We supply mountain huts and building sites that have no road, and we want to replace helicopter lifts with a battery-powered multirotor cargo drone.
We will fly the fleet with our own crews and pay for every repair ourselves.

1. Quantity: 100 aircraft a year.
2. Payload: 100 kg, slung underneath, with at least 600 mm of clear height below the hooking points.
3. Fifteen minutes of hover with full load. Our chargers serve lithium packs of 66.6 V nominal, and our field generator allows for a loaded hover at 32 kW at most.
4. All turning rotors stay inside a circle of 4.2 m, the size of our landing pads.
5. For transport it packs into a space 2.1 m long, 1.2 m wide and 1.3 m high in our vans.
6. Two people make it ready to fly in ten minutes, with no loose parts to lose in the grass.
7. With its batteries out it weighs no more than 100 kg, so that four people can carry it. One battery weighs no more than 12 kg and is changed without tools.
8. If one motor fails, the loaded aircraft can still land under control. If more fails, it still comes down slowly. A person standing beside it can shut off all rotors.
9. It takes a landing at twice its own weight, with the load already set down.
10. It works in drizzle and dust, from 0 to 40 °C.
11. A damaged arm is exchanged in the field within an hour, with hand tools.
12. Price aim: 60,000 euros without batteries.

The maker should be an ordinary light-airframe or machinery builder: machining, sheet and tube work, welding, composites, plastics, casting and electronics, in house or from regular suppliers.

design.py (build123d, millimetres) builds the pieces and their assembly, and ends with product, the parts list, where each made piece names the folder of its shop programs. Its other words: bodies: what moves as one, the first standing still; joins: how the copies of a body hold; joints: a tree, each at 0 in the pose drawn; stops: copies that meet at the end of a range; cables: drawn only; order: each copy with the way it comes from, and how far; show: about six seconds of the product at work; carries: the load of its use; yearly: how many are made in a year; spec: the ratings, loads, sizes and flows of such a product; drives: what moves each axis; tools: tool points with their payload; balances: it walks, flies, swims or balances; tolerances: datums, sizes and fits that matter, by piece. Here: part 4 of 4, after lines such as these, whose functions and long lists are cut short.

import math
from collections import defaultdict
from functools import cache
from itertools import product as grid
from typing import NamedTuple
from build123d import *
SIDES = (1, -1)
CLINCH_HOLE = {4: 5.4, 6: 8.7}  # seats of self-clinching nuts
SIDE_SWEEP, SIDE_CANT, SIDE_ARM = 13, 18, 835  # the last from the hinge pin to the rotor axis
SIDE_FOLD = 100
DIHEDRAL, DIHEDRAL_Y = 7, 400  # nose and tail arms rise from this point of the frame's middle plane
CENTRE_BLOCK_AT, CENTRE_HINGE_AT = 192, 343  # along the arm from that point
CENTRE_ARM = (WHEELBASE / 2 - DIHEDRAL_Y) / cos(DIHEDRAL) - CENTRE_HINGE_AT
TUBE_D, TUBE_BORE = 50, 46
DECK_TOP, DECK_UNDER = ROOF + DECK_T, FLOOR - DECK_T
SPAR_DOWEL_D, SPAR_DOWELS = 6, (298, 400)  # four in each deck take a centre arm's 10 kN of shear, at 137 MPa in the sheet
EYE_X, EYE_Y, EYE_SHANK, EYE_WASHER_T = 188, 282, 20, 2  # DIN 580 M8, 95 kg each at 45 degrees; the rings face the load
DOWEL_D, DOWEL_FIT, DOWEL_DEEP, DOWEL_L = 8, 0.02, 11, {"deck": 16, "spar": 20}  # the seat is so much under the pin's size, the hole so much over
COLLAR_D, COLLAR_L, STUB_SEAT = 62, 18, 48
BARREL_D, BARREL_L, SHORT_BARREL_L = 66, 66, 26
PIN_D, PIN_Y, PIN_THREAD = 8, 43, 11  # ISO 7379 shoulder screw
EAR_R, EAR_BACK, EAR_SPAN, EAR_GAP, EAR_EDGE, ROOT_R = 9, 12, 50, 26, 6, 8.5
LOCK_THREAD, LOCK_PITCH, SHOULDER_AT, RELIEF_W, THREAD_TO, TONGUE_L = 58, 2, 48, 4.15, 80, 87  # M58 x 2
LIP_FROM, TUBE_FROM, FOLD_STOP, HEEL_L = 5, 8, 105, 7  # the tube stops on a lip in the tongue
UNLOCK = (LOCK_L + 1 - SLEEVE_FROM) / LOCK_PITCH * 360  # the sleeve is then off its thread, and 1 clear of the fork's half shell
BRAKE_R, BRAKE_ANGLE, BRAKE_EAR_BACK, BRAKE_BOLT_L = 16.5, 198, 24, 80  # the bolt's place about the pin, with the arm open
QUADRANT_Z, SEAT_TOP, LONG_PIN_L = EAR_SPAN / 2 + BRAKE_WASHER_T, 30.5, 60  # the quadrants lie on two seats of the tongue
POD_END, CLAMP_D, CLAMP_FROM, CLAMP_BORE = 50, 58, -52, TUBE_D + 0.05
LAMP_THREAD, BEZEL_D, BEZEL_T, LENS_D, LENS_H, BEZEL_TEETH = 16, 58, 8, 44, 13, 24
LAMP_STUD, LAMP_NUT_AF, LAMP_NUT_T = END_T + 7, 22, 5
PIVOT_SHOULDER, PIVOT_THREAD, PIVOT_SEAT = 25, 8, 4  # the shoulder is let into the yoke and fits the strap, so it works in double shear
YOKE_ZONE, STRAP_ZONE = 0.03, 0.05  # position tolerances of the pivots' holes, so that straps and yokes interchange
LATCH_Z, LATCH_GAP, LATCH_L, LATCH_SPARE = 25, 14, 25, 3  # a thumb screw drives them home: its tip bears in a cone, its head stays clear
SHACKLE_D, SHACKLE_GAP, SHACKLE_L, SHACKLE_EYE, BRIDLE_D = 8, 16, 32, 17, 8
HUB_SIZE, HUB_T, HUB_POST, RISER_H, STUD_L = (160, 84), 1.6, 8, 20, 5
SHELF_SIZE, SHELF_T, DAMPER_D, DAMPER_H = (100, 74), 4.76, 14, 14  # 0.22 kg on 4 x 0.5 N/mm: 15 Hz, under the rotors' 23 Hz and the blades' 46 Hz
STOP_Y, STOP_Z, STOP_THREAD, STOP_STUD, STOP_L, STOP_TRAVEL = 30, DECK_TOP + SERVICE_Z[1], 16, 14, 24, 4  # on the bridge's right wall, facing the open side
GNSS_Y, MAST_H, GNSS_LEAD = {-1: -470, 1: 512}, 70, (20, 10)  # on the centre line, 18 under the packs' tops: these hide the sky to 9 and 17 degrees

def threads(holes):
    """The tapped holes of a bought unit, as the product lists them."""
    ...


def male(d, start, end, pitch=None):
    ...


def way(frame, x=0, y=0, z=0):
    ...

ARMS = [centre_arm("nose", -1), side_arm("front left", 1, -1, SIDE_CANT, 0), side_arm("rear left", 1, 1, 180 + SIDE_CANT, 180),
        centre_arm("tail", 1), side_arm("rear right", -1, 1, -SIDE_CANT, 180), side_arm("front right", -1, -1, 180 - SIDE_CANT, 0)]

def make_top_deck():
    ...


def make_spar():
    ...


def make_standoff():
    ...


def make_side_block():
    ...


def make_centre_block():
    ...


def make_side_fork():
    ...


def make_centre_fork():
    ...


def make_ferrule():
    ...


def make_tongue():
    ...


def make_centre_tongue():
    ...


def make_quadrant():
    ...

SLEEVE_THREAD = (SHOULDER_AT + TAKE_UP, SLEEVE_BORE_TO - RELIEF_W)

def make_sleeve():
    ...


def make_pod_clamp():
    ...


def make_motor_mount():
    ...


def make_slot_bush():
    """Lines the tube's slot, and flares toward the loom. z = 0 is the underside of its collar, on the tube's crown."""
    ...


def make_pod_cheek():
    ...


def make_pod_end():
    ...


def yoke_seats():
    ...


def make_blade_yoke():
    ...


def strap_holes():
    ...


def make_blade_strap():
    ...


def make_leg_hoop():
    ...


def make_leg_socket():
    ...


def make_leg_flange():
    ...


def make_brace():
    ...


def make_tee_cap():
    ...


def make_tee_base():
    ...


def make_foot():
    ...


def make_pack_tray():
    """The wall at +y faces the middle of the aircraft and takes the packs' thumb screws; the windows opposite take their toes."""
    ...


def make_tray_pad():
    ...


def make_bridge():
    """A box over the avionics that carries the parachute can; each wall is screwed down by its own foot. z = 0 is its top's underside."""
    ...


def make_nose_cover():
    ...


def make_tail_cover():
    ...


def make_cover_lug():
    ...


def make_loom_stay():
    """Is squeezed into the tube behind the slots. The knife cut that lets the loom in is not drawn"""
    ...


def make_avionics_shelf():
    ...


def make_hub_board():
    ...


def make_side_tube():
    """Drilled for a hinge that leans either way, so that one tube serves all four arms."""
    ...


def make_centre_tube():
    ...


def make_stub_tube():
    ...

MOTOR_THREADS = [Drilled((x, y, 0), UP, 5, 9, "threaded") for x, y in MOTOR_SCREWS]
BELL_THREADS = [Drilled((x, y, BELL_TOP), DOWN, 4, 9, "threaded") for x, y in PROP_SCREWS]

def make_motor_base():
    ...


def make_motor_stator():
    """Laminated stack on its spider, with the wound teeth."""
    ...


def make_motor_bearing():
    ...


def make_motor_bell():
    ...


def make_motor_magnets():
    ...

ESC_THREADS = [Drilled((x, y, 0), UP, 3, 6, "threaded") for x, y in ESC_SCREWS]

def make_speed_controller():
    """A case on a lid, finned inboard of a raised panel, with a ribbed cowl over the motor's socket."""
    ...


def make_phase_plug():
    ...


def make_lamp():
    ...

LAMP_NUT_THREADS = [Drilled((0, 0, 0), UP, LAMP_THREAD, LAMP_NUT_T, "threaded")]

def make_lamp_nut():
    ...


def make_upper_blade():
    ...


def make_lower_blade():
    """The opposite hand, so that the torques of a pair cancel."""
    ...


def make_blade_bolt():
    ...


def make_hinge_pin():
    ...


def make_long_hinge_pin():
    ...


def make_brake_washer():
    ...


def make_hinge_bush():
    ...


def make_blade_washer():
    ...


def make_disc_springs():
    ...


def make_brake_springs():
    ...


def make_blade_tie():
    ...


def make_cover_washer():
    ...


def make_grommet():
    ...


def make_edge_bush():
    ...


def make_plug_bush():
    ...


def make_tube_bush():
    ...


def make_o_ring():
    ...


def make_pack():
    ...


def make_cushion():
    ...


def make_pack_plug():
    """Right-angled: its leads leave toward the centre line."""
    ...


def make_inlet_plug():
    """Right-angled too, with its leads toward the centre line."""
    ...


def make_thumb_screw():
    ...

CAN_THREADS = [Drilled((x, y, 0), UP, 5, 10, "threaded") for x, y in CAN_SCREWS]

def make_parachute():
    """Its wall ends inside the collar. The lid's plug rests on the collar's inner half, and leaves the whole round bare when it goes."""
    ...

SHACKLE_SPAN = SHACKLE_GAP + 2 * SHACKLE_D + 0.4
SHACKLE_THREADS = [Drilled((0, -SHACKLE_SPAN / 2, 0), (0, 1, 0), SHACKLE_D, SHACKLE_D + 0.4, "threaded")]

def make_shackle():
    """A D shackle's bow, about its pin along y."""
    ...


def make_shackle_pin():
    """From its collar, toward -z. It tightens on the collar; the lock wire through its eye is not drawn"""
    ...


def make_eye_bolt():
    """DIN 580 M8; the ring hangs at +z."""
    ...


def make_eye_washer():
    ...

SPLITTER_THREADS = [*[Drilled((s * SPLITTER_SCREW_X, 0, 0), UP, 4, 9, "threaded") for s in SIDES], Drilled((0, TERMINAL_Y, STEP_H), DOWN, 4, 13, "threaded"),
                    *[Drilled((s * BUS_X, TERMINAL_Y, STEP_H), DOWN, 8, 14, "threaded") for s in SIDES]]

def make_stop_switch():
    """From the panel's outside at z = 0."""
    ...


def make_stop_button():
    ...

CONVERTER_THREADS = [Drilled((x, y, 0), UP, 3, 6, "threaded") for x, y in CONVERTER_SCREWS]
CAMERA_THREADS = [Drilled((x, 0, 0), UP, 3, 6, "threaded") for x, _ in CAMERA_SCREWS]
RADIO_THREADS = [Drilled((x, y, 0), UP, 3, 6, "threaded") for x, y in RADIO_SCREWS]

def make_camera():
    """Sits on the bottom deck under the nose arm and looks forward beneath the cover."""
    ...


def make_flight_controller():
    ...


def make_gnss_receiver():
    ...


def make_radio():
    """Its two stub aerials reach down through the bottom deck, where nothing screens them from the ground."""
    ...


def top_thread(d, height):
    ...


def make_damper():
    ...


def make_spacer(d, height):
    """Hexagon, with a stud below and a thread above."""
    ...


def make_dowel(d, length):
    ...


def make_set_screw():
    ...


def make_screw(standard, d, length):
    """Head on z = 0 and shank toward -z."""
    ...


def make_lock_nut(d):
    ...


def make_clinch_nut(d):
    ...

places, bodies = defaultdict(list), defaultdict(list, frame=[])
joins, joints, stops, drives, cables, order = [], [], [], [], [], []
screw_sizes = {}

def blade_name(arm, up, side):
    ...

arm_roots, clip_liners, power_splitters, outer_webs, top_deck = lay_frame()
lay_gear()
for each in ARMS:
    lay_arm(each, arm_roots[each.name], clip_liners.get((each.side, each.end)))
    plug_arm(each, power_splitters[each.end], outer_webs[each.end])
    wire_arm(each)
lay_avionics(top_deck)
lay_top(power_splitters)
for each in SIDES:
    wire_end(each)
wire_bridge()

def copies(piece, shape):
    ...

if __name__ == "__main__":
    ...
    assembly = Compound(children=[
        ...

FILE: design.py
        *copies("Hub post", make_spacer(3, HUB_POST)),  # Hub post
        *copies("Shelf post", make_spacer(3, RISER_H)),  # Shelf post
        *copies("Hub board", make_hub_board()),  # Hub board
        *copies("Spar", make_spar()),  # Spar
        *copies("Camera", make_camera()),  # Camera
        *copies("Centre block", make_centre_block()),  # Centre block
        *copies("Side block", make_side_block()),  # Side block
        *copies("Dowel 6x16", make_dowel(SPAR_DOWEL_D, DOWEL_L["deck"])),  # Dowel 6x16
        *copies("Dowel 8x16", make_dowel(DOWEL_D, DOWEL_L["deck"])),  # Dowel 8x16
        *copies("Dowel 8x20", make_dowel(DOWEL_D, DOWEL_L["spar"])),  # Dowel 8x20
        *copies("Side fork", make_side_fork()),  # Side fork
        *copies("Edge bush", make_edge_bush()),  # Edge bush
        *copies("Plug bush", make_plug_bush()),  # Plug bush
        *copies("Tube bush", make_tube_bush()),  # Tube bush
        *copies("Slot bush", make_slot_bush()),  # Slot bush
        *copies("Loom stay", make_loom_stay()),  # Loom stay
        *copies("Standoff", make_standoff()),  # Standoff
        *copies("Cover lug", make_cover_lug()),  # Cover lug
        *copies("Eye bolt", make_eye_bolt()),  # Eye bolt
        *copies("Eye washer", make_eye_washer()),  # Eye washer
        *copies("Lock nut M8", make_lock_nut(8)),  # Lock nut M8
        *copies("Lock nut M6", make_lock_nut(6)),  # Lock nut M6
        *copies("Top deck", make_top_deck()),  # Top deck
        *copies("Clinch nut M4", make_clinch_nut(4)),  # Clinch nut M4
        *copies("Grommet", make_grommet()),  # Grommet
        *copies("Leg hoop", make_leg_hoop()),  # Leg hoop
        *copies("Foot", make_foot()),  # Foot
        *copies("Leg flange", make_leg_flange()),  # Leg flange
        *copies("Leg socket", make_leg_socket()),  # Leg socket
        *copies("Lock nut M5", make_lock_nut(5)),  # Lock nut M5
        *copies("Tee base", make_tee_base()),  # Tee base
        *copies("Tee cap", make_tee_cap()),  # Tee cap
        *copies("Brace", make_brace()),  # Brace
        *copies("Lock nut M4", make_lock_nut(4)),  # Lock nut M4
        *copies("Centre tube", make_centre_tube()),  # Centre tube
        *copies("Stub tube", make_stub_tube()),  # Stub tube
        *copies("Tongue", make_tongue()),  # Tongue
        *copies("Centre tongue", make_centre_tongue()),  # Centre tongue
        *copies("Set screw M5x8", make_set_screw()),  # Set screw M5x8
        *copies("Hinge bush", make_hinge_bush()),  # Hinge bush
        *copies("Sleeve", make_sleeve()),  # Sleeve
        *copies("O-ring", make_o_ring()),  # O-ring
        *copies("Centre fork", make_centre_fork()),  # Centre fork
        *copies("Ferrule", make_ferrule()),  # Ferrule
        *copies("Pod clamp", make_pod_clamp()),  # Pod clamp
        *copies("Motor mount", make_motor_mount()),  # Motor mount
        *copies("Motor base", make_motor_base()),  # Motor base
        *copies("Motor stator", make_motor_stator()),  # Motor stator
        *copies("Motor bearing", make_motor_bearing()),  # Motor bearing
        *copies("Motor bell", make_motor_bell()),  # Motor bell
        *copies("Motor magnets", make_motor_magnets()),  # Motor magnets
        *copies("Speed controller", make_speed_controller()),  # Speed controller
        *copies("Phase plug", make_phase_plug()),  # Phase plug
        *copies("Blade yoke", make_blade_yoke()),  # Blade yoke
        *copies("Blade washer", make_blade_washer()),  # Blade washer
        *copies("Upper blade", make_upper_blade()),  # Upper blade
        *copies("Blade strap", make_blade_strap()),  # Blade strap
        *copies("Disc springs", make_disc_springs()),  # Disc springs
        *copies("Blade bolt", make_blade_bolt()),  # Blade bolt
        *copies("Lower blade", make_lower_blade()),  # Lower blade
        *copies("Pod cheek", make_pod_cheek()),  # Pod cheek
        *copies("Pod end", make_pod_end()),  # Pod end
        *copies("Lamp", make_lamp()),  # Lamp
        *copies("Lamp nut", make_lamp_nut()),  # Lamp nut
        *copies("Blade tie", make_blade_tie()),  # Blade tie
        *copies("Hinge pin", make_hinge_pin()),  # Hinge pin
        *copies("Long hinge pin", make_long_hinge_pin()),  # Long hinge pin
        *copies("Quadrant", make_quadrant()),  # Quadrant
        *copies("Brake washer", make_brake_washer()),  # Brake washer
        *copies("Brake springs", make_brake_springs()),  # Brake springs
        *copies("Side tube", make_side_tube()),  # Side tube
        *copies("Damper", make_damper()),  # Damper
        *copies("Avionics shelf", make_avionics_shelf()),  # Avionics shelf
        *copies("Flight controller", make_flight_controller()),  # Flight controller
        *copies("GNSS receiver", make_gnss_receiver()),  # GNSS receiver
        *copies("Nose mast", make_spacer(4, MAST_H)),  # Nose mast
        *copies("Tail mast", make_spacer(4, MAST_H)),  # Tail mast
        *copies("Radio", make_radio()),  # Radio
        *copies("Tray pad", make_tray_pad()),  # Tray pad
        *copies("Pack tray", make_pack_tray()),  # Pack tray
        *copies("Cushion", make_cushion()),  # Cushion
        *copies("Clinch nut M6", make_clinch_nut(6)),  # Clinch nut M6
        *copies("Nose cover", make_nose_cover()),  # Nose cover
        *copies("Cover washer", make_cover_washer()),  # Cover washer
        *copies("Cover screw", make_screw("ISO7380", 4, 10)),  # Cover screw
        *copies("Tail cover", make_tail_cover()),  # Tail cover
        *copies("Pack", make_pack()),  # Pack
        *copies("Thumb screw", make_thumb_screw()),  # Thumb screw
        *copies("Pack plug", make_pack_plug()),  # Pack plug
        *copies("Inlet plug", make_inlet_plug()),  # Inlet plug
        *copies("Bridge", make_bridge()),  # Bridge
        *copies("Parachute", make_parachute()),  # Parachute
        *copies("Shackle", make_shackle()),  # Shackle
        *copies("Shackle pin", make_shackle_pin()),  # Shackle pin
        *copies("Stop switch", make_stop_switch()),  # Stop switch
        *copies("Stop button", make_stop_button()),  # Stop button
        *copies("Switch nut", make_lamp_nut()),  # Switch nut
        *copies("Button screw M3x6", make_screw("ISO7380", 3, 6)),  # Button screw M3x6
        *copies("Button screw M3x8", make_screw("ISO7380", 3, 8)),  # Button screw M3x8
        *copies("Button screw M3x10", make_screw("ISO7380", 3, 10)),  # Button screw M3x10
        *copies("Button screw M4x6", make_screw("ISO7380", 4, 6)),  # Button screw M4x6
        *copies("Button screw M4x8", make_screw("ISO7380", 4, 8)),  # Button screw M4x8
        *copies("Button screw M4x10", make_screw("ISO7380", 4, 10)),  # Button screw M4x10
        *copies("Button screw M4x12", make_screw("ISO7380", 4, 12)),  # Button screw M4x12
        *copies("Button screw M4x14", make_screw("ISO7380", 4, 14)),  # Button screw M4x14
        *copies("Button screw M4x30", make_screw("ISO7380", 4, 30)),  # Button screw M4x30
        *copies("Button screw M4x35", make_screw("ISO7380", 4, 35)),  # Button screw M4x35
        *copies("Button screw M5x10", make_screw("ISO7380", 5, 10)),  # Button screw M5x10
        *copies("Button screw M5x12", make_screw("ISO7380", 5, 12)),  # Button screw M5x12
        *copies("Button screw M5x20", make_screw("ISO7380", 5, 20)),  # Button screw M5x20
        *copies("Button screw M5x45", make_screw("ISO7380", 5, 45)),  # Button screw M5x45
        *copies("Cap screw M4x12", make_screw("ISO4762", 4, 12)),  # Cap screw M4x12
        *copies("Cap screw M5x25", make_screw("ISO4762", 5, 25)),  # Cap screw M5x25
        *copies("Cap screw M6x80", make_screw("ISO4762", 6, BRAKE_BOLT_L)),  # Cap screw M6x80
        *copies("Cap screw M8x20", make_screw("ISO4762", 8, 20)),  # Cap screw M8x20
        *copies("Countersunk screw M5x14", make_screw("ISO10642", 5, 14)),  # Countersunk screw M5x14
        *copies("Tapping screw 2.9x13", make_screw("TAPPING", 2.9, 13)),  # Tapping screw 2.9x13
    ])

BLACK, ANODISED, CARBON, RED = "#1b1b1d paint", "#1b1b1d anodised", "#3a3b3e plastic", "#e3121b plastic"
AL, AL_HARD, AL_SHEET = "aluminium 6061-T6", "aluminium 7075-T6", "aluminium 5052-H32"
BRIGHT = ("Button screw M4x8", "Button screw M4x10")
MOTOR = "brushless outrunner motor 11122, 60 rpm/V, 18S, 12 N m"
BLADE = "48 x 17.5 in folding propeller blade, carbon fibre composite"
STOP = "latching mushroom stop switch 16 mm, key release, two positively opening break contacts, IP67, 24 V 3 A"


def made(name, material, finish=ANODISED, **more):
    return {name: {"folder": name.lower().replace(" ", "_"), "material": material, "finish": finish, **more}}


def bought(name, what, material, finish, grams, **more):
    return {name: {"bought": what, "material": material, "finish": finish, "grams": grams, **more}}


def carbon_tube(name, length):
    grams = round(1.55e-3 * math.pi / 4 * (TUBE_D ** 2 - TUBE_BORE ** 2) * length)
    return bought(name, f"roll-wrapped carbon fibre tube 50 x 46, cut to {length:.0f} and drilled", "carbon fibre", CARBON, grams)


def shouldered(name, kind, length, thread, grams):
    return bought(name, f"{kind} 8 x {length}, M6 x {thread}, 12.9, ground, black zinc flake", "steel", "blackened steel", grams,
                  threads=[male(6, (0, 0, -length), (0, 0, -length - thread))])


def studded(d, height):
    """Threads of a spacer or damper."""
    return [*threads(top_thread(d, height)), male(d, (0, 0, 0), (0, 0, -STUD_L))]


def spacer(name, d, height, grams):
    return bought(name, f"hexagon spacer M{d} x {height}, male and female", "aluminium", "aluminium", grams, threads=studded(d, height))


def closely_placed(holes, zone):
    """H7 bores with a position tolerance, each named by its middle."""
    return [{"at": Vector(h.at) + Vector(h.along) * h.depth / 2, "d": h.d, "size": "H7", "position": zone} for h in holes]


TONGUE_THREADS = [male(LOCK_THREAD, (SHOULDER_AT + RELIEF_W, 0, 0), (THREAD_TO, 0, 0), LOCK_PITCH)]
ROTORS = [drive["joint"] for drive in drives]
SLEEVES = [f"{arm.name} sleeve" for arm in ARMS]
STOWED_BLADES = {blade_name(arm, up, s): 90 if arm.side else 55 for arm, up, s in grid(ARMS, SIDES, SIDES)}
FOLDS = {f"{arm.name} fold": SIDE_FOLD if arm.side else 90 + DIHEDRAL for arm in ARMS}

product = {
    "name": "Six-arm coaxial cargo drone",
    "yearly": 100,
    "pieces": {
        **made("Bottom deck", AL), **made("Top deck", AL), **made("Side beam", AL), **made("Cross member", AL), **made("Spar", AL),
        **made("Standoff", AL), **made("Side block", AL), **made("Centre block", AL), **made("Cover lug", AL),
        **made("Beam rib", AL), **made("Side fork", AL_HARD), **made("Centre fork", AL_HARD), **made("Ferrule", AL),
        **made("Tongue", AL_HARD, threads=TONGUE_THREADS), **made("Centre tongue", AL_HARD, threads=TONGUE_THREADS),
        **made("Quadrant", "stainless steel 304", "blackened steel"), **made("Slot bush", "rubber EPDM", "black rubber"), **made("Loom stay", "foam", "black rubber"),
        **made("Sleeve", AL_HARD, threads=[{**male(LOCK_THREAD, *[(x, 0, 0) for x in SLEEVE_THREAD], LOCK_PITCH), "male": False}]),
        **made("Pod clamp", AL), **made("Motor mount", AL), **made("Pod cheek", AL), **made("Pod end", AL),
        **made("Blade yoke", AL_HARD), **made("Blade strap", AL_HARD),
        **made("Leg hoop", AL), **made("Leg socket", AL, BLACK), **made("Leg flange", AL, BLACK), **made("Brace", AL),
        **made("Tee cap", "PA6-GF30", "#1b1b1d plastic"), **made("Tee base", "PA6-GF30", "#1b1b1d plastic"), **made("Foot", "rubber EPDM", "black rubber"),
        **made("Arm clip", AL), **made("Clip liner", "rubber EPDM", "black rubber"),
        **made("Pack tray", AL_SHEET, BLACK), **made("Tray pad", AL), **made("Bridge", AL_SHEET, BLACK),
        **made("Nose cover", "ASA", RED), **made("Tail cover", "ASA", RED),
        **made("Bus bar", "copper", "tin"), **made("Avionics shelf", AL), **made("Hub board", "FR4", "green plastic"),
        **made("Terminal hood", "ABS V0", "#1b1b1d plastic"), **made("Lead grip", "rubber EPDM", "black rubber"), **made("Lead seal", "rubber EPDM", "black rubber"),
        **carbon_tube("Side tube", SIDE_ARM + POD_END - TUBE_FROM), **carbon_tube("Centre tube", CENTRE_ARM + POD_END - SHORT_BARREL_L),
        **carbon_tube("Stub tube", CENTRE_HINGE_AT - CENTRE_BLOCK_AT - TUBE_FROM + STUB_SEAT),
        **bought("Motor base", MOTOR, "aluminium", BLACK, 190, threads=threads(MOTOR_THREADS)),
        **bought("Motor stator", MOTOR, "steel", "copper", 860),
        **bought("Motor bearing", MOTOR, "steel", "steel", 30),
        **bought("Motor bell", MOTOR, "aluminium", "#242426 paint", 340, threads=threads(BELL_THREADS)),
        **bought("Motor magnets", MOTOR, "steel", "nickel", 150),
        **bought("Speed controller", "motor speed controller 18S 200 A with motor socket and 12 V lamp output, potted, finned case", "aluminium", BLACK, 380, threads=threads(ESC_THREADS)),
        **bought("Phase plug", "keyed motor plug, three poles, 200 A", "PA6", "black plastic", 18),
        **bought("Upper blade", f"{BLADE}, anticlockwise", "carbon fibre", "#303033 plastic", 225),
        **bought("Lower blade", f"{BLADE}, clockwise", "carbon fibre", "#303033 plastic", 225),
        **bought("Blade tie", "hook-and-loop strap 20 x 1100 with an eye, to bind the folded blades to their tube", "fabric", "#1b1b1d plastic", 9),
        **bought("Lamp", "LED navigation lamp 12 V 2 W, M16 x 1.5", "PC", "#2a2a2d plastic", 40, threads=[male(LAMP_THREAD, (0, 0, 0), (0, 0, -LAMP_STUD))]),
        **bought("Lamp nut", "gland lock nut M16 x 1.5", "PA6", "black plastic", 1.5, threads=threads(LAMP_NUT_THREADS)),
        **shouldered("Blade bolt", "low-head shoulder screw", PIVOT_SHOULDER, PIVOT_THREAD, 15),

        **shouldered("Hinge pin", "shoulder screw ISO 7379", EAR_SPAN, PIN_THREAD, 27),
        **shouldered("Long hinge pin", "shoulder screw ISO 7379", LONG_PIN_L, PIN_THREAD, 31),
        **bought("Brake washer", "sintered bronze friction washer 6.2 x 16 x 3, dry", "sintered bronze", "bronze", 3.5),
        **bought("Brake springs", "disc spring washers DIN 2093 A 12.5, 12.5 x 6.2 x 0.7, three nested packs of three in series, 7.2 free",
                 "stainless spring steel 301", "stainless steel", 4.6),
        **bought("Hinge bush", "plain bearing bush 8 x 10 x 12, steel-backed, PTFE-lined", "steel", "tin", 2.4),
        **bought("Blade washer", "nylon friction washer 8.2 x 26 x 1", "PA6", "black plastic", 0.6),
        **bought("Disc springs", "disc spring washers DIN 2093 B 16, 16 x 8.2 x 0.6, three in series, 3.15 free", "stainless spring steel 301", "stainless steel", 2.1),
        **bought("Grommet", "slit rubber cable grommet 6 x 9.5 x 3", "rubber EPDM", "black rubber", 0.4),
        **bought("Edge bush", "rubber cable bushing 40 x 44", "rubber EPDM", "black rubber", 5),
        **bought("Plug bush", "rubber cable bushing 34 x 38", "rubber EPDM", "black rubber", 4),
        **bought("Tube bush", "rubber cable bushing 42 x 46", "rubber EPDM", "black rubber", 5),
        **bought("Cover washer", "rubber washer 4.3 x 9 x 1", "rubber EPDM", "#e3121b rubber", 0.1),
        "Cover screw": {"bought": "ISO7380 M4x10", "finish": "#e3121b paint"},
        "O-ring": {"bought": "ORING 58x2"},
        "Set screw M5x8": {"bought": "ISO4026 M5x8", "finish": "stainless steel"},
        **{piece: {"bought": piece.replace("Dowel", "ISO2338"), "finish": "stainless steel"} for piece in places if piece.startswith("Dowel")},
        **bought("Pack", "lithium battery pack 18S 66.6 V 44 Ah in a hard case, with carrying strap, two-pole socket, 400 A fuse, protection board and thermistor",
                 "ABS", "#161618 plastic", 10000),
        **bought("Cushion", "self-adhesive EPDM sponge strip 12 x 3, cut to 420", "foam", "black rubber", 2.5),
        **bought("Pack plug", "right-angled battery plug, two poles, 500 A, latched, touch-safe", "PA6", "#161618 plastic", 110),
        **bought("Inlet plug", "right-angled battery plug, two poles, 500 A, latched, touch-safe", "PA6", "#161618 plastic", 80),
        **bought("Thumb screw", "knurled thumb screw M6 x 25, DIN 464, with nylon locking patch", "steel", "blackened steel", 31, threads=[male(6, (0, 0, 0), (0, 0, -LATCH_L))]),
        **bought("Parachute", "parachute recovery unit for 220 kg, with ejector, polished aluminium collar round the can's mouth, sleeved two-leg bridle in a rip-open fabric channel, and its own battery, sensors, receiver and cut output",
                 "carbon fibre", "#141416 plastic", 3570, threads=threads(CAN_THREADS)),
        **bought("Shackle", "bow of a D shackle 8 mm, black oxide, breaking load 30 kN", "stainless steel 316", "blackened steel", 48, threads=threads(SHACKLE_THREADS)),
        **bought("Shackle pin", "screw pin of a D shackle 8 mm, black oxide", "stainless steel 316", "blackened steel", 17,
                 threads=[male(SHACKLE_D, (0, 0, SHACKLE_D + 1 - SHACKLE_SPAN), (0, 0, -SHACKLE_SPAN))]),
        **bought("Eye bolt", "eye bolt M8 x 20, DIN 580", "stainless steel 304", "stainless steel", 55, threads=[male(8, (0, 0, 0), (0, 0, -EYE_SHANK))]),
        **bought("Eye washer", "large washer ISO 7093 8.4 x 24 x 2", "stainless steel 304", "stainless steel", 6),
        **bought("Power splitter", "sealed power distribution unit 80 V: two 500 A inlets with solid-state main switches, precharge, two run inputs, cut input and state output, "
                 "six 150 A sockets with 125 A fuses, a fused 2 A outlet, M8 terminals", "PA6-GF30", "black plastic", 950, threads=threads(SPLITTER_THREADS)),
        **bought("Bus sleeve", "heat-shrink sleeve 24 / 8, 600 V, cut to 173", "HDPE", "black plastic", 9),
        **bought("Bus washer", "conical spring washer DIN 6796 M8, pressed flat", "spring steel", "tin", 3),
        **bought("Arm plug", "keyed and latched plug, two power poles of 150 A and three signal pins", "PA6", "#f2b705 plastic", 26),
        **bought("Stop switch", STOP, "PA6", "#f2b705 plastic", 12, threads=[male(STOP_THREAD, (0, 0, 0), (0, 0, -STOP_STUD))]),
        **bought("Stop button", STOP, "PA6", RED, 6),
        **bought("Switch nut", "panel nut M16 x 1.5", "PA6", "black plastic", 1.5, threads=threads(LAMP_NUT_THREADS)),
        **bought("Converter", "DC-DC converter 80 V to 12 V 5 A, fused, potted", "aluminium", "aluminium", 110, threads=threads(CONVERTER_THREADS)),
        **bought("Camera", "pilot's camera 12 V 2 W", "aluminium", BLACK, 35, threads=threads(CAMERA_THREADS)),
        **bought("Flight controller", "flight controller 12 V 4 W, two supply inputs, twelve outputs, four sense inputs, three inertial sensors, barometer", "aluminium", "#35485e paint", 120),
        **bought("GNSS receiver", "RTK satellite receiver with compass 5 V 0.5 W", "ABS", "white plastic", 45, threads=[male(4, (0, 0, 0), (0, 0, -STUD_L))]),
        **bought("Radio", "radio and video link 12 V 6 W, with two stub aerials", "aluminium", BLACK, 85, threads=threads(RADIO_THREADS)),
        **bought("Damper", "silicone gel bobbin mount 14 x 14, 0.5 N/mm, M3 male and female", "silicone", "#6d8fb3 rubber", 3, threads=studded(3, DAMPER_H)),
        **spacer("Hub post", 3, HUB_POST, 0.6), **spacer("Shelf post", 3, RISER_H, 1.4),
        **spacer("Nose mast", 4, MAST_H, 10), **spacer("Tail mast", 4, MAST_H, 10),
        **{f"Lock nut M{d}": {"bought": f"ISO10511 M{d}"} for d in (4, 5, 6, 8)},
        **{f"Clinch nut M{d}": {"bought": f"CLINCH M{d}"} for d in CLINCH_HOLE},
        **{piece: {"bought": size, "finish": "stainless steel" if piece in BRIGHT else "blackened steel"} for piece, size in screw_sizes.items()},
    },
    "bodies": dict(bodies),
    "joins": joins,
    "joints": joints,
    "stops": stops,
    "tolerances": {
        # Each dowel's hole is drilled and reamed through both of these pieces in the frame's jig, and they stay together as a marked set.
        "together": [*grid(("Top deck", "Bottom deck"), ("Spar", "Side block")), ("Spar", "Centre block")],
        "Blade yoke": {"features": closely_placed(yoke_seats(), YOKE_ZONE)},
        "Blade strap": {"features": closely_placed(strap_holes(), STRAP_ZONE)},
    },
    "drives": drives,
    "tools": [{"on": "Bottom deck-1", "at": [0, 0, DECK_UNDER], "payload_kg": 100}],  # the load hangs under this point on a sling from the eye bolts
    "carries": [{"on": [f"Eye bolt-{k + 1}" for k in range(4)], "newtons": 981}],
    "balances": True,
    "cables": cables,
    "order": order,
    "show": [
        {"move": {rotor: 1440 for rotor in ROTORS}, "seconds": 3, "steady": True},
        {"move": {**{sleeve: UNLOCK for sleeve in SLEEVES}, **STOWED_BLADES}, "seconds": 1},
        {"move": FOLDS, "seconds": 1.5},
        {"move": {fold: 0 for fold in FOLDS}, "seconds": 1.5},
        {"move": {name: 0 for name in [*SLEEVES, *STOWED_BLADES]}, "seconds": 1},
    ],
    "spec": {"grams": 106800, "size": [None, None, None], "volts": 66.6, "watts": 32000,
             "loads": [{"on": f"Pod clamp-{k + 1}", "newtons": 715, "way": way(arm.pod, z=1), "at": arm.pod.position} for k, arm in enumerate(ARMS[:2])]},
}
